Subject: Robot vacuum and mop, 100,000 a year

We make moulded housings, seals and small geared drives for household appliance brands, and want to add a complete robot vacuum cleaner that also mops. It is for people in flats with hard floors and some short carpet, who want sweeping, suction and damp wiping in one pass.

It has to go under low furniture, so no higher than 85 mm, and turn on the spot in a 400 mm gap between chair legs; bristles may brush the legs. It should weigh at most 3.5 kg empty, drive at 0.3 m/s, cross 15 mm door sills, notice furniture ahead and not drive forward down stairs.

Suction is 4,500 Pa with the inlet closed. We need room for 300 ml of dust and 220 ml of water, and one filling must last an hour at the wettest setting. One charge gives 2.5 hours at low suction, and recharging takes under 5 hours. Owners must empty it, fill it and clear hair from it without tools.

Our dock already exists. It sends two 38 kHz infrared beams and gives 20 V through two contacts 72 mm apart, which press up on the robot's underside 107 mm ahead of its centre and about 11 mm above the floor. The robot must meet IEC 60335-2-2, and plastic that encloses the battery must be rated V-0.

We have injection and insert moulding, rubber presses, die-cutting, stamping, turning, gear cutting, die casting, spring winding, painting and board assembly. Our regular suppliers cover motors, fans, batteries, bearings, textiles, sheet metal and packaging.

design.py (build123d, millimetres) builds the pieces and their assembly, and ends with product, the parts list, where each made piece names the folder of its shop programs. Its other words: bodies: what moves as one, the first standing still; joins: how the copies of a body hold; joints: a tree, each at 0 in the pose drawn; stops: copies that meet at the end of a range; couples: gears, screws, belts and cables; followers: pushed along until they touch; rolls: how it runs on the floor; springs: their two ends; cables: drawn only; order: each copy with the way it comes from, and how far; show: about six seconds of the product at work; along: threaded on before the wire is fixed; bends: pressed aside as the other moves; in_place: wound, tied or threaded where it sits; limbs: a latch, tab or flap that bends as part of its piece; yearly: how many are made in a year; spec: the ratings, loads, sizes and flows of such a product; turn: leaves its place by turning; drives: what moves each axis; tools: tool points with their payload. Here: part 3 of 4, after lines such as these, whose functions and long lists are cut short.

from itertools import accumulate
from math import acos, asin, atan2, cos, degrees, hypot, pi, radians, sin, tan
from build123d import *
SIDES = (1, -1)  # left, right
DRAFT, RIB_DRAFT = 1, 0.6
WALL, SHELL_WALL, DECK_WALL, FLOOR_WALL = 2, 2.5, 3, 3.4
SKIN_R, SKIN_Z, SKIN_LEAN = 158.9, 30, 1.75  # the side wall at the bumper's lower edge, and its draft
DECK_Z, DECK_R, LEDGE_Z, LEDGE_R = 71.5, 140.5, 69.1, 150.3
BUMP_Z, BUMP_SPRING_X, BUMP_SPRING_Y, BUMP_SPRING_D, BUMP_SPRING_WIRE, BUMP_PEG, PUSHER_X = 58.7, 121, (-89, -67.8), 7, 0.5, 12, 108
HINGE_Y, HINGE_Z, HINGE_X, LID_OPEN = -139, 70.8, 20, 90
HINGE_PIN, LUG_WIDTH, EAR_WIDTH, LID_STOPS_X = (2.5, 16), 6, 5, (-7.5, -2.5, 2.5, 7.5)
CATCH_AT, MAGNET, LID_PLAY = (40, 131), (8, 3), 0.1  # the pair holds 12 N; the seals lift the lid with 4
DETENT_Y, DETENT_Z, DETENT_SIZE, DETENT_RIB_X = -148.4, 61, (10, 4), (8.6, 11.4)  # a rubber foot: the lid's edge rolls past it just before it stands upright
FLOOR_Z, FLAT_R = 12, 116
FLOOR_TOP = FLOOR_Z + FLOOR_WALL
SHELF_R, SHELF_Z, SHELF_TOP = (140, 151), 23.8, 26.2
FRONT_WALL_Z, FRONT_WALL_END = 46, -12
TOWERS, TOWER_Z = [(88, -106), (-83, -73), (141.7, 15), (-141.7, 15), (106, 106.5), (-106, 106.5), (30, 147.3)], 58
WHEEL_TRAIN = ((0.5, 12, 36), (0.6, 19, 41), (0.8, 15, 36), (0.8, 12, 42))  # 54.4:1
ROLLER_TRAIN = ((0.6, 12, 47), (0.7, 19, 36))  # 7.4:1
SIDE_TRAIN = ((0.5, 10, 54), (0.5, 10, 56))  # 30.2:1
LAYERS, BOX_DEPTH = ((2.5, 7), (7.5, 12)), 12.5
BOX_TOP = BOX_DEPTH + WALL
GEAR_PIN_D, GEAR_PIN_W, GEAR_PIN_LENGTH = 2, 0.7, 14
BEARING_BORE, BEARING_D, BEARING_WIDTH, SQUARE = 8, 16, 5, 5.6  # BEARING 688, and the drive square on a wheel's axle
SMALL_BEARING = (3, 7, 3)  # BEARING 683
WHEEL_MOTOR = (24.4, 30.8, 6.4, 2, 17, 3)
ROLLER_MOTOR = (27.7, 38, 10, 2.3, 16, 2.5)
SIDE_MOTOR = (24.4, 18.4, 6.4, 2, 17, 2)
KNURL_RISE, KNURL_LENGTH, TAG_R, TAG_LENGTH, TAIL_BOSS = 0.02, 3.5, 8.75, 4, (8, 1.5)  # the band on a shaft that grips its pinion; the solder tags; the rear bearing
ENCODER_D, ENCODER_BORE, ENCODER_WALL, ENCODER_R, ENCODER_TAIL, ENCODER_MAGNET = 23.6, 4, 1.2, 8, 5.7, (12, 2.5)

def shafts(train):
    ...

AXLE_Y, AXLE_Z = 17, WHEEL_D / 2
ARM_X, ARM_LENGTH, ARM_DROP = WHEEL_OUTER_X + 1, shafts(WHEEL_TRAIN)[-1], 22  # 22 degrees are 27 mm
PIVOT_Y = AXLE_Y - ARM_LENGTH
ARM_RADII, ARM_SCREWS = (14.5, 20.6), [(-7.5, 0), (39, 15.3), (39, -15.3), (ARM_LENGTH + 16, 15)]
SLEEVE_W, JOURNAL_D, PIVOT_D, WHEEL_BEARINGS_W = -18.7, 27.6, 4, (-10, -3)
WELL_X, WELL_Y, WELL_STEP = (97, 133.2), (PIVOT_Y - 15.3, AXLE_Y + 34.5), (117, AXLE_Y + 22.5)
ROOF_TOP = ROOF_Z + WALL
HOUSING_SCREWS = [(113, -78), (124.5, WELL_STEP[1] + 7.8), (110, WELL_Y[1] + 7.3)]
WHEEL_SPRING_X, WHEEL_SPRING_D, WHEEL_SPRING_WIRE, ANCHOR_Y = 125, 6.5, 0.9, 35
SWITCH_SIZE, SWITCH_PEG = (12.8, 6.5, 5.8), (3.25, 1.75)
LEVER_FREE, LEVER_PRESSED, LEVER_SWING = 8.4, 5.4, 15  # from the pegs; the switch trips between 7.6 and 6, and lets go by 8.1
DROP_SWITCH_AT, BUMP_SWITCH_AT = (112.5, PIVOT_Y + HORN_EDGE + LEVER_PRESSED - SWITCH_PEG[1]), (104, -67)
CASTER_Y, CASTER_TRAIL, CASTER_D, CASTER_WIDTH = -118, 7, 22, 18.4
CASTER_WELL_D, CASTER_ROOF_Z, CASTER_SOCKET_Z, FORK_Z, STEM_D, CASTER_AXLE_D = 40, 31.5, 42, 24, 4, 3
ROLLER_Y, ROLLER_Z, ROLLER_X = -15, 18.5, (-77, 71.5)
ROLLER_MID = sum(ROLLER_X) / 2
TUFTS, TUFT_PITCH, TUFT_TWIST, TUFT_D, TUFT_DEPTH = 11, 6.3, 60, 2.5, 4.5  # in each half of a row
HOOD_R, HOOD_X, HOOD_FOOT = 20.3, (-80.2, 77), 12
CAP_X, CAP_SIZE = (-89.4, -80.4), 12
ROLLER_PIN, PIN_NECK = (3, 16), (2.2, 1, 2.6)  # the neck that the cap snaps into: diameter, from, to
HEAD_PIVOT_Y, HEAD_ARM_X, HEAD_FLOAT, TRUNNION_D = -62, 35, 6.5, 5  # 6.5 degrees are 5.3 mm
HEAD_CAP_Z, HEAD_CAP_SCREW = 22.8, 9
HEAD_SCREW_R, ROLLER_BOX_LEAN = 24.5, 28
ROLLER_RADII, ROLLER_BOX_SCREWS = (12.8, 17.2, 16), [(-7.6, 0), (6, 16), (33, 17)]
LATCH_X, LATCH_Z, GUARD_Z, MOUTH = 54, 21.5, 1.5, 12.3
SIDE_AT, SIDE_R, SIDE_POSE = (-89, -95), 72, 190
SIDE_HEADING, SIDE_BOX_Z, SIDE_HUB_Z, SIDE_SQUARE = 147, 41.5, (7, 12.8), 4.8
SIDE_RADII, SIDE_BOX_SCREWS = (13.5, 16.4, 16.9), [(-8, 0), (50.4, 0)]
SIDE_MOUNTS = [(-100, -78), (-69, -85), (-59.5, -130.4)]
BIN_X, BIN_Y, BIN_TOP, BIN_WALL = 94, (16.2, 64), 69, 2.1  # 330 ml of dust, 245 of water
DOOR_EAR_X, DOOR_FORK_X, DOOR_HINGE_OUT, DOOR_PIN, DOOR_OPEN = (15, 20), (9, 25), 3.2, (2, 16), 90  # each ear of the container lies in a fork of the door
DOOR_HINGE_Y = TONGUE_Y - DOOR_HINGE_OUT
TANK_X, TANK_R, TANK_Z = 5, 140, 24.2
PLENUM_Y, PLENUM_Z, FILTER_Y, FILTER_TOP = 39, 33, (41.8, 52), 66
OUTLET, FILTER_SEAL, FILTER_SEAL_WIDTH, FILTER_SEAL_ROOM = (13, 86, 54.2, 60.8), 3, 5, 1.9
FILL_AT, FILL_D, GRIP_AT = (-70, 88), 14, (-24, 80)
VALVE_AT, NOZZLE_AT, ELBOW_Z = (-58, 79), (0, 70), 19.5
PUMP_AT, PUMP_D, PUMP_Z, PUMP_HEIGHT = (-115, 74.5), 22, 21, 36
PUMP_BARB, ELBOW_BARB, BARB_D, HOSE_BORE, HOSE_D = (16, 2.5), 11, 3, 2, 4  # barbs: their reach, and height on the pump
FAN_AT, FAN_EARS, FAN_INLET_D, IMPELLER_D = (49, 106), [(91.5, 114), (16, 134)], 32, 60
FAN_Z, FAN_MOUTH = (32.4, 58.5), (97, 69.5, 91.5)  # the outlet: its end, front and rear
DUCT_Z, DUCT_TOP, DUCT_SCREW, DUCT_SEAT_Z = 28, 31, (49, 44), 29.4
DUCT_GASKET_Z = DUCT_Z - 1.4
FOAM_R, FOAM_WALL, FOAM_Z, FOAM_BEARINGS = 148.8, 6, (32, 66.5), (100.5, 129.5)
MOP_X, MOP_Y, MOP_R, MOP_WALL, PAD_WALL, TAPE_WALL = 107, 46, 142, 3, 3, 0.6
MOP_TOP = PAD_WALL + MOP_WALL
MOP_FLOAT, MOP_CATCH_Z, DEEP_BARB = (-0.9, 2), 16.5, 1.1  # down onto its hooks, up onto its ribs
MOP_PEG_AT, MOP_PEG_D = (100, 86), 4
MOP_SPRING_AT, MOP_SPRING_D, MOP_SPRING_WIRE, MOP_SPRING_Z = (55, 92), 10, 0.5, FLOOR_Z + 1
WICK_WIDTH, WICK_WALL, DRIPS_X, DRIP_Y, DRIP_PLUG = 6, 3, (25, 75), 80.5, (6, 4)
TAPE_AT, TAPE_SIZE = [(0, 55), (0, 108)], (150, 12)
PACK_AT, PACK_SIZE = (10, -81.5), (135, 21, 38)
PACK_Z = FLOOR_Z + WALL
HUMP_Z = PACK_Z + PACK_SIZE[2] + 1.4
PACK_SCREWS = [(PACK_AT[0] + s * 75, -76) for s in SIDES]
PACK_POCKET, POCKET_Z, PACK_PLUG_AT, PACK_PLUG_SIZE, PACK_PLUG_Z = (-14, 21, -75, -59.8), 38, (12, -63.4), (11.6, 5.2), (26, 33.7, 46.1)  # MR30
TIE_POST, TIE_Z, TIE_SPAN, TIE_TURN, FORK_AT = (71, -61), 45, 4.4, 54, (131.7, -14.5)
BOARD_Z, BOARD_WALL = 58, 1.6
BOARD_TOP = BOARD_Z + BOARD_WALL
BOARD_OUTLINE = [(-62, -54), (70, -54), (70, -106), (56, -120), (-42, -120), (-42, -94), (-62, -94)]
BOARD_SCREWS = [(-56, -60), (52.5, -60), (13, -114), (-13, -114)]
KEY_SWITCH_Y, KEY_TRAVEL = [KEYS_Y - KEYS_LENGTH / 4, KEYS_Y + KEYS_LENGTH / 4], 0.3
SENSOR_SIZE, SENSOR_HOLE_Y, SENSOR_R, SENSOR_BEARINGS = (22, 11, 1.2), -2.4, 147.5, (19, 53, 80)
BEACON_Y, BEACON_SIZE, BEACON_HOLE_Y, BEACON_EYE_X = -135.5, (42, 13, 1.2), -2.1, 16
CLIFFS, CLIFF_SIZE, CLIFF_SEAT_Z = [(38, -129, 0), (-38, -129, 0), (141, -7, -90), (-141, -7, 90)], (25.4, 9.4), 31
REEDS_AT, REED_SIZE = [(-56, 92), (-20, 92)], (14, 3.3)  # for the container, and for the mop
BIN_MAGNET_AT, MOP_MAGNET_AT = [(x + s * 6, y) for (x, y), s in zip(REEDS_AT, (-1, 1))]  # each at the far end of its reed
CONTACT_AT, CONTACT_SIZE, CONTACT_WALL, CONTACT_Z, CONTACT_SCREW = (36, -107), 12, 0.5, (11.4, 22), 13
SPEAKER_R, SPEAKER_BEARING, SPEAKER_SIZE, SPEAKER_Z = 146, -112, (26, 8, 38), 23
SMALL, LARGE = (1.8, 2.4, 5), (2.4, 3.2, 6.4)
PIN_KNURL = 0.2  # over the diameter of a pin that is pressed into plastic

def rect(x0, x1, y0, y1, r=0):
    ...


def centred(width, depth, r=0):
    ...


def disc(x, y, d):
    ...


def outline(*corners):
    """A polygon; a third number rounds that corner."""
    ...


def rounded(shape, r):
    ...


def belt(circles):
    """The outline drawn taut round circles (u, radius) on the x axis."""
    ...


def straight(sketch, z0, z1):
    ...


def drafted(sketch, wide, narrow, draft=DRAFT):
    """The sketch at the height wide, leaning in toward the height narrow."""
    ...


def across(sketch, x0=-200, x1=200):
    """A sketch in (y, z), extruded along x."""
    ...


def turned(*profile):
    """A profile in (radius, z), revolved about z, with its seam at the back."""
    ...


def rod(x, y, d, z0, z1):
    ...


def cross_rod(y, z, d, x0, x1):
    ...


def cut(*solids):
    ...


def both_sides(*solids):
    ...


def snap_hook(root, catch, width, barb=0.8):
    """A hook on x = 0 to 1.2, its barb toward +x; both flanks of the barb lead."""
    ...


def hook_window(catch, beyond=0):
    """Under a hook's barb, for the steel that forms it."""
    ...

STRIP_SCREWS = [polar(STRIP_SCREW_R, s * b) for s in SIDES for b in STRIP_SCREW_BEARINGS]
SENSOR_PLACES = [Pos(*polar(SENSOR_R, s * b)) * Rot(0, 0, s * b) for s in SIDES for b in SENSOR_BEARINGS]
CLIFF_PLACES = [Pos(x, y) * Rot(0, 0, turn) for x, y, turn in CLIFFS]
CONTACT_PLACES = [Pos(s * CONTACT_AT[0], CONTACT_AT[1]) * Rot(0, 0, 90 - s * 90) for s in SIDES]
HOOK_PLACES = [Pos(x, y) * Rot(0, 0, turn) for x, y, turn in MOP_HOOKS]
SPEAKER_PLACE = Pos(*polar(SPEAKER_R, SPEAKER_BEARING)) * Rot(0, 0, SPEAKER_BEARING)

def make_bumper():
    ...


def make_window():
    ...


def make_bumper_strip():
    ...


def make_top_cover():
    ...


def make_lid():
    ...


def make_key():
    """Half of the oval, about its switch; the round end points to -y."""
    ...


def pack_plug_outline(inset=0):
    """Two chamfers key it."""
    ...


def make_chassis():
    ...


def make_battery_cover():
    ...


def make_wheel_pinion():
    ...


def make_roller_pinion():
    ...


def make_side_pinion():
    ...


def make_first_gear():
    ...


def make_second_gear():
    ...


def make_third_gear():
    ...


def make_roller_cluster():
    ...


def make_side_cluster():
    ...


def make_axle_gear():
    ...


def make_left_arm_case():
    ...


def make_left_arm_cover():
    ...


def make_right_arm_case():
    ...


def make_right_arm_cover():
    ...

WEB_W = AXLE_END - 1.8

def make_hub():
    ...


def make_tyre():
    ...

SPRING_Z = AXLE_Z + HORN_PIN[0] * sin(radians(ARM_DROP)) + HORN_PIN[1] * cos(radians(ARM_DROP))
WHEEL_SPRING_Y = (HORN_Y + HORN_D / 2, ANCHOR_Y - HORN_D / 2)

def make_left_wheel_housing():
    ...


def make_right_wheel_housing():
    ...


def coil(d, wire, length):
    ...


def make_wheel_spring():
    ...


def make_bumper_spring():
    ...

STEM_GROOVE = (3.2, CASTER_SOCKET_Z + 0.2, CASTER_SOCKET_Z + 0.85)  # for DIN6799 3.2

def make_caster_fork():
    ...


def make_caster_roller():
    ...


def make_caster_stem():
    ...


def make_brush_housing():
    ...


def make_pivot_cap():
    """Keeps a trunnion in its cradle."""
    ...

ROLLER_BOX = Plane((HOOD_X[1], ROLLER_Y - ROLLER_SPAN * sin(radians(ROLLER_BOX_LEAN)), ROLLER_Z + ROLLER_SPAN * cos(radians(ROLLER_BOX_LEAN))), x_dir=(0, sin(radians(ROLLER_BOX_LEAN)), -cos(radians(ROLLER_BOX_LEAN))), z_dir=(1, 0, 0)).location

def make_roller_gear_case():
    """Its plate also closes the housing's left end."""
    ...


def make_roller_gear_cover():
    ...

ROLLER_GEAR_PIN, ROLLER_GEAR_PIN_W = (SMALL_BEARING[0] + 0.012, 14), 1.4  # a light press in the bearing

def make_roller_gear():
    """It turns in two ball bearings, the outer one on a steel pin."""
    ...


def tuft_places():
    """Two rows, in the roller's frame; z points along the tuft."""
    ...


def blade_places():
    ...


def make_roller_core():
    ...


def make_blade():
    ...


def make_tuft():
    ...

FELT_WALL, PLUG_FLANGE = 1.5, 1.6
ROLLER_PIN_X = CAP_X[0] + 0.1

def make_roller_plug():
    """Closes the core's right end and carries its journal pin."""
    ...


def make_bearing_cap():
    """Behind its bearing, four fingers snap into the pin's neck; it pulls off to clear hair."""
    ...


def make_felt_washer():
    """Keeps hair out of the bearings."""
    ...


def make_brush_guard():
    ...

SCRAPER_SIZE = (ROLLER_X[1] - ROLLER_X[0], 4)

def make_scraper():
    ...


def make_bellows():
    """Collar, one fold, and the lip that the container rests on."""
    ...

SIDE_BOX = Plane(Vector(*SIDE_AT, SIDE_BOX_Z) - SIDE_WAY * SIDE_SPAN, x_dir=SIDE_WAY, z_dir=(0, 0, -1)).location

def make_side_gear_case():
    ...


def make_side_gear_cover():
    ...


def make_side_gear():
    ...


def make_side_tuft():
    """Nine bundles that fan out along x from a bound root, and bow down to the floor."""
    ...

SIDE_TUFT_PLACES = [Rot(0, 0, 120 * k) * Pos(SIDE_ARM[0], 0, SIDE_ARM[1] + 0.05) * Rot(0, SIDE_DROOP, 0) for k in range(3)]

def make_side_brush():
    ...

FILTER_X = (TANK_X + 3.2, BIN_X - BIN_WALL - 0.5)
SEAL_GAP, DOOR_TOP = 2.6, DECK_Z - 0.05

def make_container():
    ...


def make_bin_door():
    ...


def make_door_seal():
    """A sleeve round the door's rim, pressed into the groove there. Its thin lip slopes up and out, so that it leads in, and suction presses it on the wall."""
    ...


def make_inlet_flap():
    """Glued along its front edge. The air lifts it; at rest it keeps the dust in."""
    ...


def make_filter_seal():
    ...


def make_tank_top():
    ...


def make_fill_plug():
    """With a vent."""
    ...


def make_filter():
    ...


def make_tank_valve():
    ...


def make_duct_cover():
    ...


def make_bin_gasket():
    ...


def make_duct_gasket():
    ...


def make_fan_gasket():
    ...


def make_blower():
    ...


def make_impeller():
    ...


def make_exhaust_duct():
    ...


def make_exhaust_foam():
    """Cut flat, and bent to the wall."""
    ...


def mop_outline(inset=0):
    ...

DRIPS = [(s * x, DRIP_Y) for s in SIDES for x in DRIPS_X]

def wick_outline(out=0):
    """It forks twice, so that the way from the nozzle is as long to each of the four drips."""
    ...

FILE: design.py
def make_mop_plate():
    """It floats on two pegs, and two springs press it on the floor."""
    top, rise, catch = MOP_TOP, MOP_FLOAT[1], MOP_CATCH_Z - MOP_FLOAT[0]
    seat, peg = MOP_SPRING_D / 2 - MOP_SPRING_WIRE + 0.02, MOP_PEG_D / 2
    with BuildPart() as plate:
        add(drafted(mop_outline(), PAD_WALL, top + 2.5))
        cut(straight(mop_outline(1.6), top, top + 3))
        # The wick's trough, the magnet's boss, and ribs that end the rise, the last on the sloped belly
        add(straight(wick_outline(1.5) - wick_outline(0.1), top, top + WICK_WALL))
        add(rod(*MOP_MAGNET_AT, MAGNET[0] + 3, top, top + MAGNET[1]) - rod(*MOP_MAGNET_AT, MAGNET[0] + 0.1, top, top + MAGNET[1]))
        add([drafted(rect(-x, x, y - 0.8, y + 0.8), top - 0.1, z - rise) for x, y, z in ((92, 54, FLOOR_Z), (80, 100, FLOOR_Z), (30, 131, FLOOR_Z + 2))])
        # Guide pegs, the bosses that the springs are pressed on, and hooks
        add(both_sides(Pos(*MOP_PEG_AT) * turned((0, top), (peg + 0.15, top), (peg, 18.5), (peg - 0.8, 19.5), (0, 19.5))))
        add(both_sides(Pos(*MOP_SPRING_AT) * turned((seat - 1.4, top), (seat, top), (seat, top + 1.2), (seat - 0.6, top + 2.5), (seat - 1.4, top + 2.5))))
        add(both_sides(*[Pos(*MOP_SPRING_AT) * Rot(0, 0, 60 * k) * straight(outline((seat - 0.1, -0.3), (seat + 0.1, 0), (seat - 0.1, 0.3)), top, top + 1.2) for k in range(6)]))  # crush ribs
        add([place * snap_hook(top - 0.5, catch, 8, DEEP_BARB) for place in HOOK_PLACES])
        cut(*[place * hook_window(catch) for place in HOOK_PLACES], *[rod(x, y, DRIP_PLUG[0] - 0.3, PAD_WALL, top) for x, y in DRIPS])
        # The tapes lie in pockets, so that the pad touches the plate
        cut(*[straight(Pos(*at) * centred(TAPE_SIZE[0] + 1, TAPE_SIZE[1] + 1, 0.5), PAD_WALL, PAD_WALL + 2 * TAPE_WALL) for at in TAPE_AT])
    return plate.part


def make_wick():
    with BuildPart() as wick:
        add(straight(wick_outline(), 0, WICK_WALL))
    return wick.part


def make_drip_plug():
    """Felt, pressed between the wick and the pad."""
    with BuildPart() as plug:
        add(rod(0, 0, DRIP_PLUG[0], 0, DRIP_PLUG[1]))
    return plug.part


def make_mop_spring():
    return coil(MOP_SPRING_D, MOP_SPRING_WIRE, MOP_SPRING_Z - MOP_TOP)


def make_mop_pad():
    with BuildPart() as pad:
        add(straight(mop_outline(), 0, PAD_WALL))
    return pad.part


def make_tape():
    with BuildPart() as tape:
        add(straight(centred(*TAPE_SIZE), 0, TAPE_WALL))
    return tape.part


# Electrics


def make_main_board():
    with BuildPart() as board:
        add(straight(rounded(outline(*BOARD_OUTLINE), 2), 0, BOARD_WALL))
        cut(*[rod(x, y, LARGE[1], 0, BOARD_WALL) for x, y in BOARD_SCREWS])
    return board.part


def make_sensor_board():
    """Emitter and receiver look over the -y edge; the origin is the screw's hole."""
    with BuildPart() as board:
        add(straight(Pos(0, -SENSOR_HOLE_Y) * centred(*SENSOR_SIZE[:2]), 0, SENSOR_SIZE[2]))
        cut(rod(0, 0, SMALL[1], 0, SENSOR_SIZE[2]))
    return board.part


def make_beacon_board():
    """Two receivers look ahead for the dock; the origin is the screw's hole."""
    with BuildPart() as board:
        add(straight(Pos(0, -BEACON_HOLE_Y) * centred(*BEACON_SIZE[:2]), 0, BEACON_SIZE[2]))
        cut(rod(0, 0, SMALL[1], 0, BEACON_SIZE[2]))
    return board.part


def make_encoder_board():
    """It rests on a wheel motor's rear bearing, clear of the can, and is soldered on the tags; its Hall switch lies beside the magnet on the shaft's tail."""
    with BuildPart() as board:
        add(straight(disc(0, 0, ENCODER_D) & centred(ENCODER_D + 1, ENCODER_D - 1.6), 0, ENCODER_WALL))
        cut(rod(0, 0, ENCODER_BORE, 0, ENCODER_WALL), *[rod(s * TAG_R, 0, 2.7, 0, ENCODER_WALL) for s in SIDES])
    return board.part


CLIFF_FLOOR, CLIFF_BACK = SHELF_Z + 2.2, -3
PANE_AT, PANE_SIZE = (6.4, 0.4), (9.2, 6, 1)
CLIFF_RIB_X, CLIFF_RIB_RISE = 10, 0.2


def make_cliff_holder():
    """Opaque. The board stands between its back wall and a baffle, so that emitter and receiver have a chamber and a pane each."""
    (length, width), top = CLIFF_SIZE, CLIFF_SEAT_Z + 1.4
    with BuildPart() as holder:
        add([drafted(centred(length + 0.06, width + 0.06, 1.6), CLIFF_SEAT_Z, SHELF_Z, RIB_DRAFT), straight(centred(length + 2.4, width + 1.7, 2.4), CLIFF_SEAT_Z, top)])
        # Four crush ribs, which fade downward to lead in, take up the scatter of the mouldings
        add(both_sides(drafted(Pos(CLIFF_RIB_X, 0) * centred(1.2, width + 2 * CLIFF_RIB_RISE), CLIFF_SEAT_Z, SHELF_Z + 1, 2)))
        cut(drafted(rect(-SENSOR_SIZE[0] / 2 - 0.1, SENSOR_SIZE[0] / 2 + 0.1, CLIFF_BACK - 0.08, width / 2 - 1.4), top, CLIFF_FLOOR, RIB_DRAFT))
        add(drafted(rect(-1.5, 1.5, CLIFF_BACK + SENSOR_SIZE[2] - 0.06, width / 2 - 1), CLIFF_FLOOR - 0.1, top - 0.2, RIB_DRAFT))
        seat = lambda out, z: straight(Pos(*PANE_AT) * centred(PANE_SIZE[0] + 2 * out, PANE_SIZE[1] + 2 * out, 1 + out), SHELF_Z, z)
        cut(*both_sides(seat(0.05, SHELF_Z + PANE_SIZE[2]), seat(-0.7, CLIFF_FLOOR)))
    return holder.part


def make_cliff_window():
    with BuildPart() as pane:
        add(straight(centred(*PANE_SIZE[:2], 1), 0, PANE_SIZE[2]))
    return pane.part


def make_reed():
    with BuildPart() as reed:
        add(straight(centred(*REED_SIZE), 0, REED_SIZE[1]))
    return reed.part


CONTACT_BEND = 1


def make_charge_contact():
    """A pad under the floor, on a leg that is screwed down inside."""
    t, r, (z0, z1), x = CONTACT_WALL, CONTACT_BEND, CONTACT_Z, CONTACT_SIZE / 2
    side = outline((-x, z0), (x + 1, z0, r + t), (x + 1, z1, r), (CONTACT_SCREW + 3.5, z1), (CONTACT_SCREW + 3.5, z1 + t), (x + 1 - t, z1 + t, r + t), (x + 1 - t, z0 + t, r), (-x, z0 + t))
    with BuildPart() as contact:
        add(Plane.XZ * straight(side, -x, x))
        cut(rod(CONTACT_SCREW, 0, SMALL[1], z1, z1 + t))
    return contact.part


def make_battery():
    with BuildPart() as pack:
        add(across(centred(*PACK_SIZE[1:], 8), -PACK_SIZE[0] / 2, PACK_SIZE[0] / 2))
    return pack.part


def make_pack_plug():
    with BuildPart() as housing:
        add([straight(pack_plug_outline(), *PACK_PLUG_Z[:2]), straight(pack_plug_outline(0.6), PACK_PLUG_Z[1], PACK_PLUG_Z[1] + 6)])
    return housing.part


def make_pack_socket():
    with BuildPart() as housing:
        add(straight(pack_plug_outline(), *PACK_PLUG_Z[1:]))
        cut(straight(pack_plug_outline(0.61), PACK_PLUG_Z[1], PACK_PLUG_Z[1] + 6.2))
    return housing.part


def make_cable_tie():
    """Round a post at the origin, and the wires beside it."""
    loop = lambda out: belt([(0, 2.05 + out), (TIE_SPAN, 2.3 + out)])
    with BuildPart() as tie:
        add(straight(loop(1) + rect(-5.5, -2.5, -2, 2), 0, 2.5))
        cut(straight(loop(0), 0, 2.5))
    return tie.part


def make_battery_pad():
    with BuildPart() as pad:
        add(straight(centred(25, 12, 1), 0, 2))
    return pad.part


def can_motor(motor):
    (d, length, boss, shaft, spacing, thread), (tail, rise) = motor, TAIL_BOSS
    with BuildPart() as can:
        add(turned((0, 1.6), (boss / 2, 1.6), (boss / 2, 0), (d / 2, 0, 1), (d / 2, -length, 0.5), (tail / 2, -length), (tail / 2, -length - rise), (0, -length - rise)))
        add([straight(Pos(s * TAG_R, 0) * centred(0.5, 2), -length - TAG_LENGTH, -length) for s in SIDES])
        cut(rod(0, 0, shaft + 0.04, -length - 3, 2), *[rod(0, s * spacing / 2, thread, -3.5, 0) for s in SIDES])
    return can.part


def motor_shaft(motor, tail=TAIL_BOSS[1]):
    with BuildPart() as shaft:
        add(rod(0, 0, motor[3], -motor[1] - tail, LAYERS[0][1] + 0.6))
        add(rod(0, 0, motor[3] + KNURL_RISE, LAYERS[0][1] - KNURL_LENGTH, LAYERS[0][1]))
    return shaft.part


def make_pump():
    (reach, z), y = PUMP_BARB, VALVE_AT[1] - PUMP_AT[1]
    with BuildPart() as pump:
        add([rod(0, 0, PUMP_D, 0, 14), straight(disc(0, 0, 20) & centred(15.5, 22), 14, PUMP_HEIGHT)])
        add([cross_rod(s * y, z, BARB_D, 8, reach) for s in SIDES])
        cut(*[cross_rod(s * y, z, HOSE_BORE, -4, reach) for s in SIDES], straight(rect(-6, -3, -y - 1.5, y + 1.5, 1), z - 1.5, z + 1.5))
    return pump.part


def hose(elbow_at):
    """From the pump's barb down to an elbow's; each end is stretched 4 over its barb."""
    (x0, z0), (x1, z1) = (PUMP_AT[0] + PUMP_BARB[0], PUMP_Z + PUMP_BARB[1]), (elbow_at[0] - ELBOW_BARB, ELBOW_Z)
    with BuildPart() as tube:
        with BuildLine(Plane.XZ):
            FilletPolyline((x0 - 4, z0), (x0 + 1.5, z0), (x0 + 7.5, z1), (x1 + 4, z1), radius=4)
        with BuildSketch(Plane((x0 - 4, 0, z0), z_dir=(1, 0, 0))):
            Circle(HOSE_D / 2)
            Circle(HOSE_BORE / 2, mode=Mode.SUBTRACT)
        sweep()
        cut(cross_rod(0, z0, BARB_D - 0.2, x0 - 4, x0), cross_rod(0, z1, BARB_D - 0.2, x1, x1 + 4))
    return tube.part


def make_elbow():
    """The barb points to -x; the spigot leaves along z."""
    with BuildPart() as elbow:
        add([rod(0, 0, 8, 0, 6.5), rod(0, 0, 3.5, 6.5, 13), cross_rod(0, ELBOW_Z - FLOOR_TOP, BARB_D, -ELBOW_BARB, 0)])
        cut(rod(0, 0, 2.4, 2.6, 13), cross_rod(0, ELBOW_Z - FLOOR_TOP, HOSE_BORE, -ELBOW_BARB, 0))
    return elbow.part


def make_nozzle():
    with BuildPart() as nozzle:
        add([rod(0, 0, 8, 0, 6.5), rod(0, 0, 3.5, -4, 0), cross_rod(0, ELBOW_Z - FLOOR_TOP, BARB_D, -ELBOW_BARB, 0)])
        cut(rod(0, 0, 2.4, -4, 5.5), cross_rod(0, ELBOW_Z - FLOOR_TOP, HOSE_BORE, -ELBOW_BARB, 0))
    return nozzle.part


def make_speaker():
    width, depth, height = SPEAKER_SIZE
    with BuildPart() as speaker:
        add(straight(centred(width, depth, 1), 0, height))
        cut(Solid.make_cone(11, 4, 2.5, Plane((0, -depth / 2, height - 13), z_dir=(0, 1, 0))))
    return speaker.part


def make_lever_switch():
    with BuildPart() as switch:
        add(straight(centred(*SWITCH_SIZE[:2]), 0, SWITCH_SIZE[2]))
        add([straight(rect(x - 0.45, x + 0.45, 3, 6.2), 2.7, 3.1) for x in (-5, 0, 5)])
        cut(*[rod(s * SWITCH_PEG[0], SWITCH_PEG[1], 2, 0, SWITCH_SIZE[2]) for s in SIDES])
    return switch.part


def make_switch_lever():
    face, tip = -SWITCH_SIZE[1] / 2, SWITCH_PEG[1] - LEVER_FREE
    with BuildPart() as lever:
        add(straight(outline((-6.1, face), (-5.55, face), (-5.2, face - 0.35), (6.1, tip + 0.3), (6, tip), (-6.1, face - 0.4)), 1, SWITCH_SIZE[2] - 1))
    return lever.part


def make_key_switch():
    with BuildPart() as switch:
        add(straight(centred(6, 6), 0, 3.5))
        cut(rod(0, 0, 4.7, 2 - KEY_TRAVEL, 2.9), rod(0, 0, 3.6, 2, 3.5))
    return switch.part


def make_key_stem():
    with BuildPart() as stem:
        add([rod(0, 0, 4.6, 2, 2.9), rod(0, 0, 3.5, 2.9, 7)])
    return stem.part


# JST headers and their plugs: series, pins, pitch, depth, height. The mouth is at y = 0 and faces -y. Leads that would do harm if swapped differ in series or pins.
PLUGS = {
    "small": ("PH", 2, 2, 7.6, 4.8), "speaker": ("PH", 3, 2, 7.6, 4.8), "signal": ("PH", 4, 2, 7.6, 4.8), "drive": ("PH", 5, 2, 7.6, 4.8), "wide": ("PH", 8, 2, 7.6, 4.8),
    "dock": ("XH", 2, 2.5, 11.5, 6.1), "power": ("XH", 4, 2.5, 11.5, 6.1), "supply": ("XH", 5, 2.5, 11.5, 6.1), "sensor": ("SH", 4, 1, 4.25, 2.9),
}


def socket_half(kind):
    _, pins, pitch, *_ = PLUGS[kind]
    return (pins - 1) * pitch / 2 + min(1.5 * pitch, 2)


def plug_body(kind, play=0):
    """With the ridge that keys it."""
    half, (depth, height) = socket_half(kind) - 0.6 + play, PLUGS[kind][3:]
    return straight(rect(-half, half, -2, depth - 2), 0.7 - play, height - 0.9 + play) + straight(rect(-0.8 - play, 0.8 + play, -2, depth - 3), 1, height + play)

def socket(kind):
    half, (depth, height) = socket_half(kind), PLUGS[kind][3:]
    with BuildPart() as header:
        add(straight(rect(-half, half, 0, depth), 0, height))
        cut(plug_body(kind, -0.01))
    return header.part


def plug(kind):
    with BuildPart() as housing:
        add(plug_body(kind))
    return housing.part


# Sockets on the main board: kind, place of the mouth, and the bearing that it faces
SOCKETS = {
    "fan": ("power", 70, -62.5, 90), "battery": ("supply", 70, -78.5, 90), "left drive": ("drive", 70, -94.5, 90), "left switches": ("signal", 64.5, -111.5, 45),
    "right drive": ("drive", -62, -85.5, -90), "right switches": ("signal", -62, -72, -90),
    "roller": ("small", 8, -54, 180), "reeds": ("signal", -18, -54, 180), "pump": ("small", -32, -54, 180), "speaker": ("speaker", -44, -54, 180),
    "beacon": ("signal", 0, -120, 0), "left sensors": ("wide", 29, -120, 0), "right sensors": ("wide", -29, -120, 0), "dock": ("dock", 46, -120, 0), "side brush": ("small", -49, -94, 0),
}
SENSOR_SOCKET_Y = 5.6  # upright, on the sensor boards and the beacon board
SOCKET_PLACES = {name: Pos(x, y, BOARD_TOP) * Rot(0, 0, bearing) for name, (_, x, y, bearing) in SOCKETS.items()}


# Standard parts


def pan_screw(d, length, head_d, head, point):
    with BuildPart() as screw:
        add(turned((0, -length), (0.1 * d if point > d / 2 else 0.38 * d, -length), (d / 2, point - length), (d / 2, 0), (head_d / 2, 0), (head_d / 2, 0.5 * head), (0.32 * head_d, head), (0, head)))
        cut(straight(centred(0.5 * head_d, 0.12 * head_d) + centred(0.12 * head_d, 0.5 * head_d), 0.4 * head, head))
    return screw.part


def dowel(d, length):
    with BuildPart() as pin:
        add(turned((0, 0), (0.4 * d, 0), (d / 2, d / 10), (d / 2, length - d / 10), (0.4 * d, length), (0, length)))
    return pin.part


def knurled_pin(d, length, start, end):
    with BuildPart() as pin:
        add(dowel(d, length))
        with PolarLocations(0, 8):
            add(straight(outline((d / 2 - 0.1, -0.2), (d / 2 + PIN_KNURL / 2, 0), (d / 2 - 0.1, 0.2)), start, end))
    return pin.part


def make_roller_pin():
    neck, start, end = PIN_NECK
    with BuildPart() as pin:
        add(knurled_pin(*ROLLER_PIN, ROLLER_PIN[1] - 4.8, ROLLER_PIN[1] - 0.6))
        cut(rod(0, 0, 4, start, end) - rod(0, 0, neck, start, end))
    return pin.part


def ring(inner, outer, height):
    with BuildPart() as part:
        add(rod(0, 0, outer, 0, height))
        if inner:
            cut(rod(0, 0, inner, 0, height))
    return part.part


def rubber_foot(d, height):
    with BuildPart() as foot:
        add(turned((0, 0), (d / 2, 0), (0.42 * d, -height), (0, -height)))
    return foot.part


def make_clip():
    with BuildPart() as clip:
        add(ring(STEM_GROOVE[0], 7, 0.6))
        cut(straight(outline((0, -1.35), (4, -1.7), (4, 1.7), (0, 1.35)), 0, 0.6))
    return clip.part


# Where the copies stand

FLIP = Rot(180, 0, 0)
ARMS = [Plane((s * ARM_X, PIVOT_Y, AXLE_Z), x_dir=(0, 1, 0), z_dir=(s, 0, 0)).location for s in SIDES]
MIRRORED_ARM = ARMS[1] * FLIP
AXLES = [arm * Pos(ARM_LENGTH, 0) for arm in ARMS]
ENCODERS = [arm * Pos(0, 0, -WHEEL_MOTOR[1] - TAIL_BOSS[1]) * FLIP * Rot(0, 0, 180 * k) for k, arm in enumerate(ARMS)]
WHEEL_SHAFTS = [[arm * Pos(u, 0) for arm in ARMS] for u in shafts(WHEEL_TRAIN)]
ROLLER_SHAFTS = [ROLLER_BOX * Pos(u, 0) for u in shafts(ROLLER_TRAIN)]
SIDE_SHAFTS = [SIDE_BOX * Pos(u, 0) for u in shafts(SIDE_TRAIN)]
ROLLER = Pos(0, ROLLER_Y, ROLLER_Z) * Rot(ROLLER_BOX_LEAN, 0, 0)
ALONG_X, ALONG_Y = Rot(0, 90, 0), Rot(-90, 0, 0)
SIDE_BRUSH = Pos(*SIDE_AT) * Rot(0, 0, SIDE_POSE)
CASTER = Pos(0, CASTER_Y)
CASTER_AXLE = CASTER * Pos(0, CASTER_TRAIL, CASTER_D / 2) * ALONG_X
BEARINGS = [*[axle * Pos(0, 0, w) for axle in AXLES for w in WHEEL_BEARINGS_W], ROLLER_SHAFTS[2] * Pos(0, 0, WALL - BEARING_WIDTH)]
SWITCHES = [Pos(s * x, y, ROOF_TOP) * (Pos(0, 0, SWITCH_SIZE[2]) * Rot(0, 180, 0) if s < 0 else Pos()) for x, y in (DROP_SWITCH_AT, BUMP_SWITCH_AT) for s in SIDES]
TIES = [Pos(s * TIE_POST[0], TIE_POST[1], TIE_Z) * Rot(0, 0, 90 - s * (90 - TIE_TURN)) for s in SIDES]
KEY_PLACES = [Pos(0, y) * Rot(0, 0, 180 * k) for k, y in enumerate(KEY_SWITCH_Y)]
CLIFF_BOARD = Pos(0, CLIFF_BACK, CLIFF_FLOOR + SENSOR_SIZE[1] / 2 + SENSOR_HOLE_Y) * Rot(90, 0, 0) * Rot(0, 180, 0)
SENSOR_BOARDS = [*[at * Pos(0, 0, FRONT_WALL_Z) for at in SENSOR_PLACES], *[at * CLIFF_BOARD for at in CLIFF_PLACES]]
BEACON_BOARD = Pos(0, BEACON_Y, FRONT_WALL_Z)
SENSOR_SOCKETS = [at * Pos(0, SENSOR_SOCKET_Y - PLUGS["sensor"][4] / 2, SENSOR_SIZE[2] + PLUGS["sensor"][3]) * ALONG_Y for at in (*SENSOR_BOARDS, BEACON_BOARD)]
SMALL_BEARING_AT = ROLLER_SHAFTS[2] * Pos(0, 0, BOX_DEPTH)

SMALL_SCREWS = {
    "left arm": [ARMS[0] * Pos(u, v, BOX_TOP) for u, v in ARM_SCREWS],
    "right arm": [ARMS[1] * Pos(u, -v, BOX_TOP) for u, v in ARM_SCREWS],
    "roller cover": [ROLLER_BOX * Pos(u, v, BOX_TOP) for u, v in ROLLER_BOX_SCREWS],
    "roller case": [Pos(HOOD_X[1] + WALL, ROLLER_Y + s * HEAD_SCREW_R, ROLLER_Z) * ALONG_X for s in SIDES],
    "side cover": [SIDE_BOX * Pos(u, v, BOX_TOP) for u, v in SIDE_BOX_SCREWS],
    "side mounts": [Pos(x, y, SIDE_BOX_Z) for x, y in SIDE_MOUNTS],
    "pivot caps": [Pos(s * HEAD_ARM_X + HEAD_CAP_SCREW, HEAD_PIVOT_Y, HEAD_CAP_Z + WALL) for s in SIDES],
    "contacts": [at * Pos(CONTACT_SCREW, 0, CONTACT_Z[1] + CONTACT_WALL) for at in CONTACT_PLACES],
    "sensors": [at * Pos(0, 0, SENSOR_SIZE[2]) for at in (*SENSOR_BOARDS[:len(SENSOR_PLACES)], BEACON_BOARD)],
    "strip": [Pos(x, y, SKIN_Z - WALL) * FLIP for x, y in STRIP_SCREWS],
    "battery": [Pos(x, y, FLOOR_Z) * FLIP for x, y in PACK_SCREWS],
    "duct": [Pos(*DUCT_SCREW, DUCT_SEAT_Z)],
}
LARGE_SCREWS = {
    "hubs": [axle * Pos(0, 0, WEB_W) * FLIP for axle in AXLES],
    "housings": [Pos(s * x, y, AXLE_Z + WALL) for s in SIDES for x, y in HOUSING_SCREWS],
    "board": [Pos(x, y, BOARD_TOP) for x, y in BOARD_SCREWS],
    "cover": [Pos(x, y, TOWER_Z - SHELL_WALL) * FLIP for x, y in TOWERS],
}


def motor_screws(box, motor):
    return [box * Pos(0, s * motor[4] / 2, WALL) for s in SIDES]


def sockets_of(kind):
    return [SOCKET_PLACES[name] for name, socket_at in SOCKETS.items() if socket_at[0] == kind]


if __name__ == "__main__":
    wheel_motor, wheel_shaft, wheel_pinion = can_motor(WHEEL_MOTOR), motor_shaft(WHEEL_MOTOR, ENCODER_TAIL), make_wheel_pinion()
    encoder_board, encoder_magnet, cable_tie = make_encoder_board(), ring(WHEEL_MOTOR[3] + 0.04, *ENCODER_MAGNET), make_cable_tie()
    first_gear, second_gear, third_gear, axle_gear, hub, tyre = make_first_gear(), make_second_gear(), make_third_gear(), make_axle_gear(), make_hub(), make_tyre()
    wheel_spring, bumper_spring, pivot_cap, felt, blade, tuft, side_tuft = make_wheel_spring(), make_bumper_spring(), make_pivot_cap(), make_felt_washer(), make_blade(), make_tuft(), make_side_tuft()
    key, key_switch, key_stem, switch, lever = make_key(), make_key_switch(), make_key_stem(), make_lever_switch(), make_switch_lever()
    sensor_board, cliff_holder, cliff_window, reed, contact, battery_pad = make_sensor_board(), make_cliff_holder(), make_cliff_window(), make_reed(), make_charge_contact(), make_battery_pad()
    filter_seal, mop_spring, drip_plug, tape = make_filter_seal(), make_mop_spring(), make_drip_plug(), make_tape()
    small_screw, large_screw, fan_screw = pan_screw(2.2, 6.5, 4.2, 1.83, 1.76), *(pan_screw(2.9, length, 5.5, 2.41, 2.32) for length in (9.5, 13))
    m3, m25, m2 = pan_screw(3, 5, 5.6, 2.4, 0.36), pan_screw(2.5, 5, 5, 2.1, 0.3), pan_screw(2, 4, 4, 1.6, 0.24)
    gear_pin, pivot_pin, magnet = dowel(GEAR_PIN_D, GEAR_PIN_LENGTH), knurled_pin(PIVOT_D, 8, 0.6, 4.6), ring(0, *MAGNET)
    hinge_pin, door_pin = (knurled_pin(d, length, length - 4.4, length - 0.8) for d, length in (HINGE_PIN, DOOR_PIN))
    inner_ring, outer_ring = ring(BEARING_BORE, 10.6, BEARING_WIDTH), ring(10.7, BEARING_D, BEARING_WIDTH)
    headers, plugs = {kind: socket(kind) for kind in PLUGS}, {kind: plug(kind) for kind in PLUGS}
    assembly = Compound(children=[
        make_chassis(),  # Chassis-1
        make_top_cover(),  # Top cover-1
        make_lid(),  # Lid-1
        make_bumper(),  # Bumper-1
        make_window(),  # Window-1
        make_bumper_strip(),  # Bumper strip-1
        make_battery_cover(),  # Battery cover-1
        *[at * key for at in KEY_PLACES],  # Key
        *[Pos(s * (HINGE_X - HINGE_PIN[1] / 2), HINGE_Y, HINGE_Z) * Rot(0, s * 90, 0) * hinge_pin for s in SIDES],  # Hinge pin
        *[Pos(*CATCH_AT, z) * magnet for z in (DECK_Z - MAGNET[1] - 0.1, DECK_Z)],  # Magnet
        *[at * magnet for at in (Pos(*BIN_MAGNET_AT, TANK_Z - MAGNET[1]), Pos(*MOP_MAGNET_AT, MOP_TOP))],  # Magnet
        Pos(0, DETENT_Y, DETENT_Z) * Rot(90, 0, 0) * rubber_foot(*DETENT_SIZE),  # Lid detent-1
        *[Pos(s * BUMP_SPRING_X, BUMP_SPRING_Y[0], BUMP_Z) * ALONG_Y * bumper_spring for s in SIDES],  # Bumper spring
        ARMS[0] * make_left_arm_case(),  # Left arm case-1
        ARMS[0] * make_left_arm_cover(),  # Left arm cover-1
        MIRRORED_ARM * make_right_arm_case(),  # Right arm case-1
        MIRRORED_ARM * make_right_arm_cover(),  # Right arm cover-1
        make_left_wheel_housing(),  # Left wheel housing-1
        make_right_wheel_housing(),  # Right wheel housing-1
        *[at * wheel_motor for at in ARMS],  # Wheel motor
        *[at * wheel_shaft for at in ARMS],  # Wheel motor shaft
        *[at * wheel_pinion for at in ARMS],  # Wheel pinion
        *[at * encoder_board for at in ENCODERS],  # Encoder board
        *[at * Pos(0, 0, -WHEEL_MOTOR[1] - ENCODER_TAIL) * encoder_magnet for at in ARMS],  # Encoder magnet
        *[at * first_gear for at in WHEEL_SHAFTS[1]],  # First gear
        *[at * second_gear for at in WHEEL_SHAFTS[2]],  # Second gear
        *[at * third_gear for at in WHEEL_SHAFTS[3]],  # Third gear
        *[at * axle_gear for at in AXLES],  # Axle gear
        *[at * hub for at in AXLES],  # Hub
        *[at * tyre for at in AXLES],  # Tyre
        *[at * Pos(0, 0, WELL_X[1] - ARM_X - 5.3) * pivot_pin for at in ARMS],  # Pivot pin
        *[Pos(s * WHEEL_SPRING_X, WHEEL_SPRING_Y[0], SPRING_Z) * ALONG_Y * wheel_spring for s in SIDES],  # Wheel spring
        *[at * Pos(0, 0, GEAR_PIN_W) * gear_pin for at in (*WHEEL_SHAFTS[1], *WHEEL_SHAFTS[2], *WHEEL_SHAFTS[3], ROLLER_SHAFTS[1], SIDE_SHAFTS[1])],  # Gear pin
        *[at * inner_ring for at in BEARINGS],  # Bearing inner ring
        *[at * outer_ring for at in BEARINGS],  # Bearing outer ring
        CASTER * make_caster_fork(),  # Caster fork-1
        CASTER * make_caster_stem(),  # Caster stem-1
        CASTER * Pos(0, 0, STEM_GROOVE[1]) * Rot(0, 0, 90) * make_clip(),  # Caster clip-1
        CASTER_AXLE * make_caster_roller(),  # Caster roller-1
        CASTER_AXLE * Pos(0, 0, -12) * knurled_pin(CASTER_AXLE_D, 24, 9.5, 14.5),  # Caster axle-1
        make_brush_housing(),  # Brush housing-1
        make_brush_guard(),  # Brush guard-1
        Pos(ROLLER_MID, ROLLER_Y + MOUTH + SCRAPER_SIZE[1] / 2) * make_scraper(),  # Scraper-1
        make_bellows(),  # Bellows-1
        *[Pos(s * HEAD_ARM_X, HEAD_PIVOT_Y, HEAD_CAP_Z) * pivot_cap for s in SIDES],  # Pivot cap
        ROLLER_BOX * make_roller_gear_case(),  # Roller gear case-1
        ROLLER_BOX * make_roller_gear_cover(),  # Roller gear cover-1
        ROLLER_BOX * can_motor(ROLLER_MOTOR),  # Roller motor-1
        ROLLER_BOX * motor_shaft(ROLLER_MOTOR),  # Roller motor shaft-1
        ROLLER_BOX * make_roller_pinion(),  # Roller pinion-1
        ROLLER_SHAFTS[1] * make_roller_cluster(),  # Roller cluster gear-1
        ROLLER_SHAFTS[2] * make_roller_gear(),  # Roller gear-1
        ROLLER_SHAFTS[2] * Pos(0, 0, ROLLER_GEAR_PIN_W) * knurled_pin(*ROLLER_GEAR_PIN, 3, 9),  # Roller gear pin-1
        SMALL_BEARING_AT * ring(SMALL_BEARING[0], 4.3, SMALL_BEARING[2]),  # Small bearing inner ring-1
        SMALL_BEARING_AT * ring(4.4, *SMALL_BEARING[1:]),  # Small bearing outer ring-1
        ROLLER * make_roller_core(),  # Roller core-1
        *[ROLLER * at * Rot(90, 0, 0) * blade for at in blade_places()],  # Rubber flap
        *[ROLLER * at * tuft for at in tuft_places()],  # Roller tuft
        ROLLER * Pos(ROLLER_X[0], 0, 0) * ALONG_X * make_roller_plug(),  # Roller plug-1
        ROLLER * Pos(ROLLER_PIN_X, 0, 0) * ALONG_X * make_roller_pin(),  # Roller pin-1
        *[ROLLER * Pos(x, 0, 0) * ALONG_X * felt for x in (ROLLER_X[0] - PLUG_FLANGE - FELT_WALL, ROLLER_X[1])],  # Felt washer
        Pos(CAP_X[0], ROLLER_Y, ROLLER_Z) * ALONG_X * make_bearing_cap(),  # Bearing cap-1
        SIDE_BOX * make_side_gear_case(),  # Side gear case-1
        SIDE_BOX * make_side_gear_cover(),  # Side gear cover-1
        SIDE_BOX * can_motor(SIDE_MOTOR),  # Side motor-1
        SIDE_BOX * motor_shaft(SIDE_MOTOR),  # Side motor shaft-1
        SIDE_BOX * make_side_pinion(),  # Side pinion-1
        SIDE_SHAFTS[1] * make_side_cluster(),  # Side cluster gear-1
        SIDE_SHAFTS[2] * make_side_gear(),  # Side gear-1
        SIDE_BRUSH * make_side_brush(),  # Side brush-1
        *[SIDE_BRUSH * at * side_tuft for at in SIDE_TUFT_PLACES],  # Side tuft
        make_container(),  # Container-1
        make_bin_door(),  # Bin door-1
        make_door_seal(),  # Door seal-1
        *[Pos(s * DOOR_FORK_X[0], DOOR_HINGE_Y, BIN_TOP) * Rot(0, s * 90, 0) * door_pin for s in SIDES],  # Door pin
        make_inlet_flap(),  # Inlet flap-1
        make_tank_top(),  # Tank top-1
        Pos(*FILL_AT, DOOR_TOP) * Rot(0, 0, -45) * make_fill_plug(),  # Fill plug-1
        make_filter(),  # Filter-1
        *[Pos(x, FILTER_Y[1] + FILTER_SEAL, FILTER_TOP) * Rot(90, 0, 0) * filter_seal for x in (FILTER_X[0] + FILTER_SEAL_WIDTH / 2, FILTER_X[1] - FILTER_SEAL_WIDTH / 2)],  # Filter seal
        Pos(*VALVE_AT, TANK_Z) * make_tank_valve(),  # Tank valve-1
        make_duct_cover(),  # Duct cover-1
        Pos(0, 0, DUCT_GASKET_Z) * make_duct_gasket(),  # Duct gasket-1
        Pos(0, 0, DUCT_TOP) * make_bin_gasket(),  # Bin gasket-1
        Pos(*FAN_AT, DUCT_TOP) * make_fan_gasket(),  # Fan gasket-1
        make_blower(),  # Blower-1
        Pos(*FAN_AT) * make_impeller(),  # Impeller-1
        make_exhaust_duct(),  # Exhaust duct-1
        Rot(0, 0, FOAM_BEARINGS[0] - 90) * make_exhaust_foam(),  # Exhaust foam filter-1
        Pos(*PUMP_AT, PUMP_Z) * make_pump(),  # Pump-1
        Pos(*VALVE_AT, FLOOR_TOP) * make_elbow(),  # Water inlet-1
        Pos(*NOZZLE_AT, FLOOR_TOP) * make_nozzle(),  # Water nozzle-1
        Pos(0, VALVE_AT[1]) * hose(VALVE_AT),  # Suction hose-1
        Pos(0, NOZZLE_AT[1]) * hose(NOZZLE_AT),  # Delivery hose-1
        make_mop_plate(),  # Mop plate-1
        make_mop_pad(),  # Mop pad-1
        Pos(0, 0, MOP_TOP) * make_wick(),  # Wick-1
        *[Pos(x, y, PAD_WALL + (MOP_WALL - DRIP_PLUG[1]) / 2) * drip_plug for x, y in DRIPS],  # Drip plug
        *[Pos(s * MOP_SPRING_AT[0], MOP_SPRING_AT[1], MOP_TOP) * mop_spring for s in SIDES],  # Mop spring
        *[Pos(x, y, PAD_WALL + TAPE_WALL) * tape for x, y in TAPE_AT],  # Hook tape
        *[Pos(x, y, PAD_WALL) * tape for x, y in TAPE_AT],  # Loop tape
        Pos(*PACK_AT, PACK_Z + PACK_SIZE[2] / 2) * make_battery(),  # Battery-1
        *[Pos(PACK_AT[0] + s * 40, PACK_AT[1], HUMP_Z - 2) * battery_pad for s in SIDES],  # Battery pad
        Pos(*PACK_PLUG_AT) * make_pack_plug(),  # Battery plug-1
        Pos(*PACK_PLUG_AT) * make_pack_socket(),  # Battery socket-1
        *[at * cable_tie for at in TIES],  # Cable tie
        *[at * contact for at in CONTACT_PLACES],  # Charge contact
        Pos(0, 0, BOARD_Z) * make_main_board(),  # Main board-1
        *[at * Pos(0, 0, BOARD_TOP) * key_switch for at in KEY_PLACES],  # Key switch
        *[at * Pos(0, 0, BOARD_TOP) * key_stem for at in KEY_PLACES],  # Key stem
        *[at * headers["small"] for at in sockets_of("small")],  # Small socket
        *[at * headers["speaker"] for at in sockets_of("speaker")],  # Speaker socket
        *[at * headers["signal"] for at in sockets_of("signal")],  # Signal socket
        *[at * headers["drive"] for at in sockets_of("drive")],  # Drive socket
        *[at * headers["wide"] for at in sockets_of("wide")],  # Wide socket
        *[at * headers["dock"] for at in sockets_of("dock")],  # Dock socket
        *[at * headers["power"] for at in sockets_of("power")],  # Power socket
        *[at * headers["supply"] for at in sockets_of("supply")],  # Supply socket
        *[at * plugs["small"] for at in sockets_of("small")],  # Small plug
        *[at * plugs["speaker"] for at in sockets_of("speaker")],  # Speaker plug
        *[at * plugs["signal"] for at in sockets_of("signal")],  # Signal plug
        *[at * plugs["drive"] for at in sockets_of("drive")],  # Drive plug
        *[at * plugs["wide"] for at in sockets_of("wide")],  # Wide plug
        *[at * plugs["dock"] for at in sockets_of("dock")],  # Dock plug
        *[at * plugs["power"] for at in sockets_of("power")],  # Power plug
        *[at * plugs["supply"] for at in sockets_of("supply")],  # Supply plug
        *[at * sensor_board for at in SENSOR_BOARDS],  # Sensor board
        BEACON_BOARD * make_beacon_board(),  # Beacon board-1
        *[at * headers["sensor"] for at in SENSOR_SOCKETS],  # Sensor socket
        *[at * plugs["sensor"] for at in SENSOR_SOCKETS],  # Sensor plug
        *[at * cliff_holder for at in CLIFF_PLACES],  # Cliff holder
        *[at * Pos(s * PANE_AT[0], PANE_AT[1], SHELF_Z) * cliff_window for at in CLIFF_PLACES for s in SIDES],  # Cliff window
        *[Pos(*at, FLOOR_TOP) * reed for at in REEDS_AT],  # Reed sensor
        *[at * switch for at in SWITCHES],  # Microswitch
        *[at * lever for at in SWITCHES],  # Microswitch lever
        SPEAKER_PLACE * Pos(0, 0, SPEAKER_Z) * make_speaker(),  # Speaker-1
        *[at * small_screw for group in SMALL_SCREWS.values() for at in group],  # Small screw
        *[at * large_screw for group in LARGE_SCREWS.values() for at in group],  # Large screw
        *[Pos(x, y, FAN_Z[0] + 1.4) * fan_screw for x, y in FAN_EARS],  # Fan screw
        *[at * m3 for arm in ARMS for at in motor_screws(arm, WHEEL_MOTOR)],  # Wheel motor screw
        *[at * m25 for at in motor_screws(ROLLER_BOX, ROLLER_MOTOR)],  # Roller motor screw
        *[at * m2 for at in motor_screws(SIDE_BOX, SIDE_MOTOR)],  # Side motor screw
    ])


# The product

UP, DOWN, LEFT, RIGHT, FRONT, BACK = [0, 0, 1], [0, 0, -1], [1, 0, 0], [-1, 0, 0], [0, -1, 0], [0, 1, 0]
WHITE, DARK, GREY, NATURAL = "#f4f4f4 plastic", "#2e2f31 plastic", "#77797c plastic", "#e9e6da plastic"


def copies(name, *numbers):
    return [f"{name}-{n}" for n in numbers]


def one(*names):
    return [f"{name}-1" for name in names]


def named(name, groups):
    ends = list(accumulate(len(group) for group in groups.values()))
    return {key: copies(name, *range(end - len(group) + 1, end + 1)) for (key, group), end in zip(groups.items(), ends)}


def made(material, finish, *names, **more):
    return {name: {"folder": name.lower().replace(" ", "_"), "material": material, "finish": finish, **more} for name in names}


def bought(name, material, finish, grams, **more):
    return {"bought": name, "material": material, "finish": finish, "grams": grams, **more}


def motor_unit(piece, name, motor, grams):
    holes = [{"male": False, "d": motor[5], "pitch": {3: 0.5, 2.5: 0.45, 2: 0.4}[motor[5]], "from": [0, s * motor[4] / 2, 0], "to": [0, s * motor[4] / 2, -3.5]} for s in SIDES]
    return {piece: bought(name, "steel", "zinc steel", grams - 1, threads=holes), f"{piece} shaft": bought(name, "steel", "steel", round(motor[1] / 30, 1))}


def put(what, way=None, travel=40):
    return {"put": [what] if isinstance(what, str) else list(what), **({"from": list(way), "travel": travel} if way else {})}


def hinge(name, on, place, **more):
    return {"name": name, "type": "hinge", "on": on, "moves": name, "at": list(place.position), "axis": list(place.z_axis.direction), **more}


def mesh(follower, driver, stage, between):
    """The faster shaft follows the slower one."""
    return {"follows": follower, "drive": driver, "ratio": -stage[2] / stage[1], "between": between}


def lead(d, finish, *points):
    """Points lie on the frame, unless a body's name comes first."""
    spots = [Vector(p[-3:]) for p in points]
    ways = [(b - a).normalized() for a, b in zip(spots, spots[1:])]
    ways = [ways[0], *((a + b).normalized() for a, b in zip(ways, ways[1:])), ways[-1]]
    return {"d": d, "finish": finish, "through": [[p[0] if len(p) > 3 else "frame", [round(v, 2) for v in spot], [round(v, 3) for v in way]] for p, spot, way in zip(points, spots, ways)]}


def beside(shift, *points):
    return [(*p[:-3], *(v + shift for v in p[-3:])) for p in points]


def cores(count, d, finish, *points):
    """Cores side by side; the black one is the way back."""
    return [lead(d, finish if k else "black plastic", *beside(0.6 * d * (k - (count - 1) / 2), *points)) for k in range(count)]


def from_tags(body, box, motor, d, *points):
    """A core from each solder tag of a can motor."""
    tag = lambda s, more: (body, *(box * Pos(s * TAG_R, 0, -motor[1] - TAG_LENGTH - more)).position)
    return [lead(d, colour, tag(s, 0), tag(0.8 * s, 2.2), *beside(0.3 * s * d, *points)) for s, colour in zip(SIDES, ("red plastic", "black plastic"))]


def mouth(place, kind, reach=3):
    """The last two points of a lead: square into its plug."""
    return [tuple((place * Pos(0, y, PLUGS[kind][4] / 2)).position) for y in (-2 - reach, -2)]


def into(name):
    return mouth(SOCKET_PLACES[name], SOCKETS[name][0])


def from_sensor(n):
    return mouth(SENSOR_SOCKETS[n], "sensor", 1.2)[::-1]


def plug_in(copy, place, kind):
    return {"put": [copy], "path": [list(place.y_axis.direction * (1 - PLUGS[kind][3])), [0, 0, 25]]}


def sided(s, *points):
    return [(*p[:-3], s * p[-3], *p[-2:]) for p in points]


small, large = named("Small screw", SMALL_SCREWS), named("Large screw", LARGE_SCREWS)
roller_tufts, flaps, side_tufts = copies("Roller tuft", *range(1, 4 * TUFTS + 1)), copies("Rubber flap", 1, 2, 3, 4), copies("Side tuft", 1, 2, 3)
drip_plugs, small_boards = copies("Drip plug", 1, 2, 3, 4), [*copies("Sensor board", *range(1, len(SENSOR_BOARDS) + 1)), "Beacon board-1"]
SOCKET_COPIES = {name: f"{kind.title()} socket-{[n for n in SOCKETS if SOCKETS[n][0] == kind].index(name) + 1}" for name, (kind, *_) in SOCKETS.items()}
PLUG_COPIES = {name: copy.replace("socket", "plug") for name, copy in SOCKET_COPIES.items()}
bodies, joints, couples, joins, stops, springs, drives, arm_groups = {"frame": ["Chassis-1"]}, [], [], [], [], [], [], []

for n, (s, side) in enumerate(zip(SIDES, ("left", "right")), 1):
    k, out, inward = n - 1, [s, 0, 0], [-s, 0, 0]
    case, cover, housing = one(f"{side.title()} arm case", f"{side.title()} arm cover", f"{side.title()} wheel housing")
    motor, shaft, pinion, gear, wheel_hub, wheel_tyre, pivot = (f"{p}-{n}" for p in ("Wheel motor", "Wheel motor shaft", "Wheel pinion", "Axle gear", "Hub", "Tyre", "Pivot pin"))
    first, second, third = (f"{p} gear-{n}" for p in ("First", "Second", "Third"))
    encoder, disc_magnet = f"Encoder board-{n}", f"Encoder magnet-{n}"
    pins, fixing = copies("Gear pin", n, n + 2, n + 4), copies("Wheel motor screw", 2 * n - 1, 2 * n)
    inners, outers = (copies(f"Bearing {r} ring", 2 * n - 1, 2 * n) for r in ("inner", "outer"))
    arm, wheel, stages = f"{side} arm", f"{side} wheel", [f"{side} {name}" for name in ("motor", "first gear", "second gear", "third gear")]
    bodies |= {arm: [case, cover, motor, encoder, pivot, *pins, *fixing, *outers, *small[arm]], wheel: [gear, wheel_hub, wheel_tyre, *inners, large["hubs"][k]], stages[0]: [shaft, pinion, disc_magnet], stages[1]: [first], stages[2]: [second], stages[3]: [third]}
    joints += [{**hinge(arm, "frame", ARMS[k], range=[0, ARM_DROP], lifted=True), "axis": RIGHT}, {**hinge(wheel, arm, AXLES[k]), "axis": LEFT}, *[{**hinge(name, arm, at[k]), "axis": LEFT} for name, at in zip(stages, WHEEL_SHAFTS)]]
    couples += [mesh(stages[j], [*stages, wheel][j + 1], WHEEL_TRAIN[j], [pinion, first, second, third, gear][j:j + 2]) for j in (3, 2, 1, 0)]
    joins += [[pinion, shaft, "press"], [pivot, cover, "press"], [wheel_tyre, wheel_hub, "overmould"], *[[r, case, "press"] for r in outers], *[[r, gear, "press"] for r in inners]]
    joins += [[encoder, motor, "solder"], [disc_magnet, shaft, "glue"], *[[f"Microswitch-{m}", housing, "press"] for m in (n, n + 2)], [f"Cable tie-{n}", "Chassis-1", "tie"]]
    stops += [{"joint": arm, "at": at, "between": [case, housing]} for at in (0, ARM_DROP)]
    springs += [
        {"copy": f"Wheel spring-{n}", "from": [arm, [s * WHEEL_SPRING_X, WHEEL_SPRING_Y[0], SPRING_Z]], "to": ["frame", [s * WHEEL_SPRING_X, WHEEL_SPRING_Y[1], SPRING_Z]]},
        {"copy": f"Bumper spring-{n}", "from": ["bumper", [s * BUMP_SPRING_X, BUMP_SPRING_Y[0], BUMP_Z]], "to": ["frame", [s * BUMP_SPRING_X, BUMP_SPRING_Y[1], BUMP_Z]]},
        {"copy": f"Mop spring-{n}", "from": ["mop", [s * MOP_SPRING_AT[0], MOP_SPRING_AT[1], MOP_TOP]], "to": ["frame", [s * MOP_SPRING_AT[0], MOP_SPRING_AT[1], MOP_SPRING_Z]]},
    ]
    drives.append({"joint": wheel, "by": [motor, shaft], "rated": 0.15, "peak": 0.6, "speed": 530, "brake": False})  # 88 rpm, 0.3 m/s
    arm_groups += [
        {"group": wheel, "steps": [put(wheel_hub), put(wheel_tyre, out, 20)]},
        {"group": arm, "steps": [
            put(case), put([inners[0], outers[0]], inward, 10), put([inners[1], outers[1]], out, 20), put([motor, shaft], inward), put(fixing, out, 20), put(pinion, out, 15),
            put(encoder, inward, 10), put(disc_magnet, inward, 10), put(pins, out, 15), put([first, third], out, 15), put(second, out, 15), put(gear, out, 30),
            put(cover, out, 10), put(small[arm], out, 10), put(pivot, out, 10), put(f"@{wheel}", inward, 25), put(large["hubs"][k], inward, 15)]},
    ]

bodies |= {
    "caster": one("Caster fork", "Caster stem", "Caster clip"),
    "caster roller": one("Caster roller", "Caster axle"),
    "brush head": [*one("Brush housing", "Brush guard", "Scraper", "Bellows", "Roller gear case", "Roller gear cover", "Roller motor", "Bearing cap", "Small bearing outer ring"), "Gear pin-7", "Bearing outer ring-5", *copies("Roller motor screw", 1, 2), *small["roller cover"], *small["roller case"]],
    "roller": [*one("Roller core", "Roller gear", "Roller plug", "Roller pin", "Roller gear pin", "Small bearing inner ring"), "Bearing inner ring-5", *copies("Felt washer", 1, 2), *flaps, *roller_tufts],
    "roller cluster": ["Roller cluster gear-1"],
    "roller motor": one("Roller motor shaft", "Roller pinion"),
    "side brush": [*one("Side brush", "Side gear"), *side_tufts],
    "side cluster": ["Side cluster gear-1"],
    "side motor": one("Side motor shaft", "Side pinion"),
    "fan": ["Impeller-1"],
    "bumper": [*one("Bumper", "Window", "Bumper strip"), *copies("Bumper spring", 1, 2), *small["strip"]],
    "lid": ["Lid-1", "Magnet-2"],
    "container": [*one("Container", "Tank top", "Fill plug", "Filter", "Tank valve", "Inlet flap"), *copies("Filter seal", 1, 2), "Magnet-3"],
    "bin door": [*one("Bin door", "Door seal"), *copies("Door pin", 1, 2)],
    "mop": [*one("Mop plate", "Mop pad", "Wick"), *drip_plugs, *[c for name in ("Hook tape", "Loop tape", "Mop spring") for c in copies(name, 1, 2)], "Magnet-4"],
    "home key": ["Key-1", "Key stem-1"],
    "start key": ["Key-2", "Key stem-2"],
}
HOOK_BEND = 6  # degrees at which the door's hook is clear of its bar
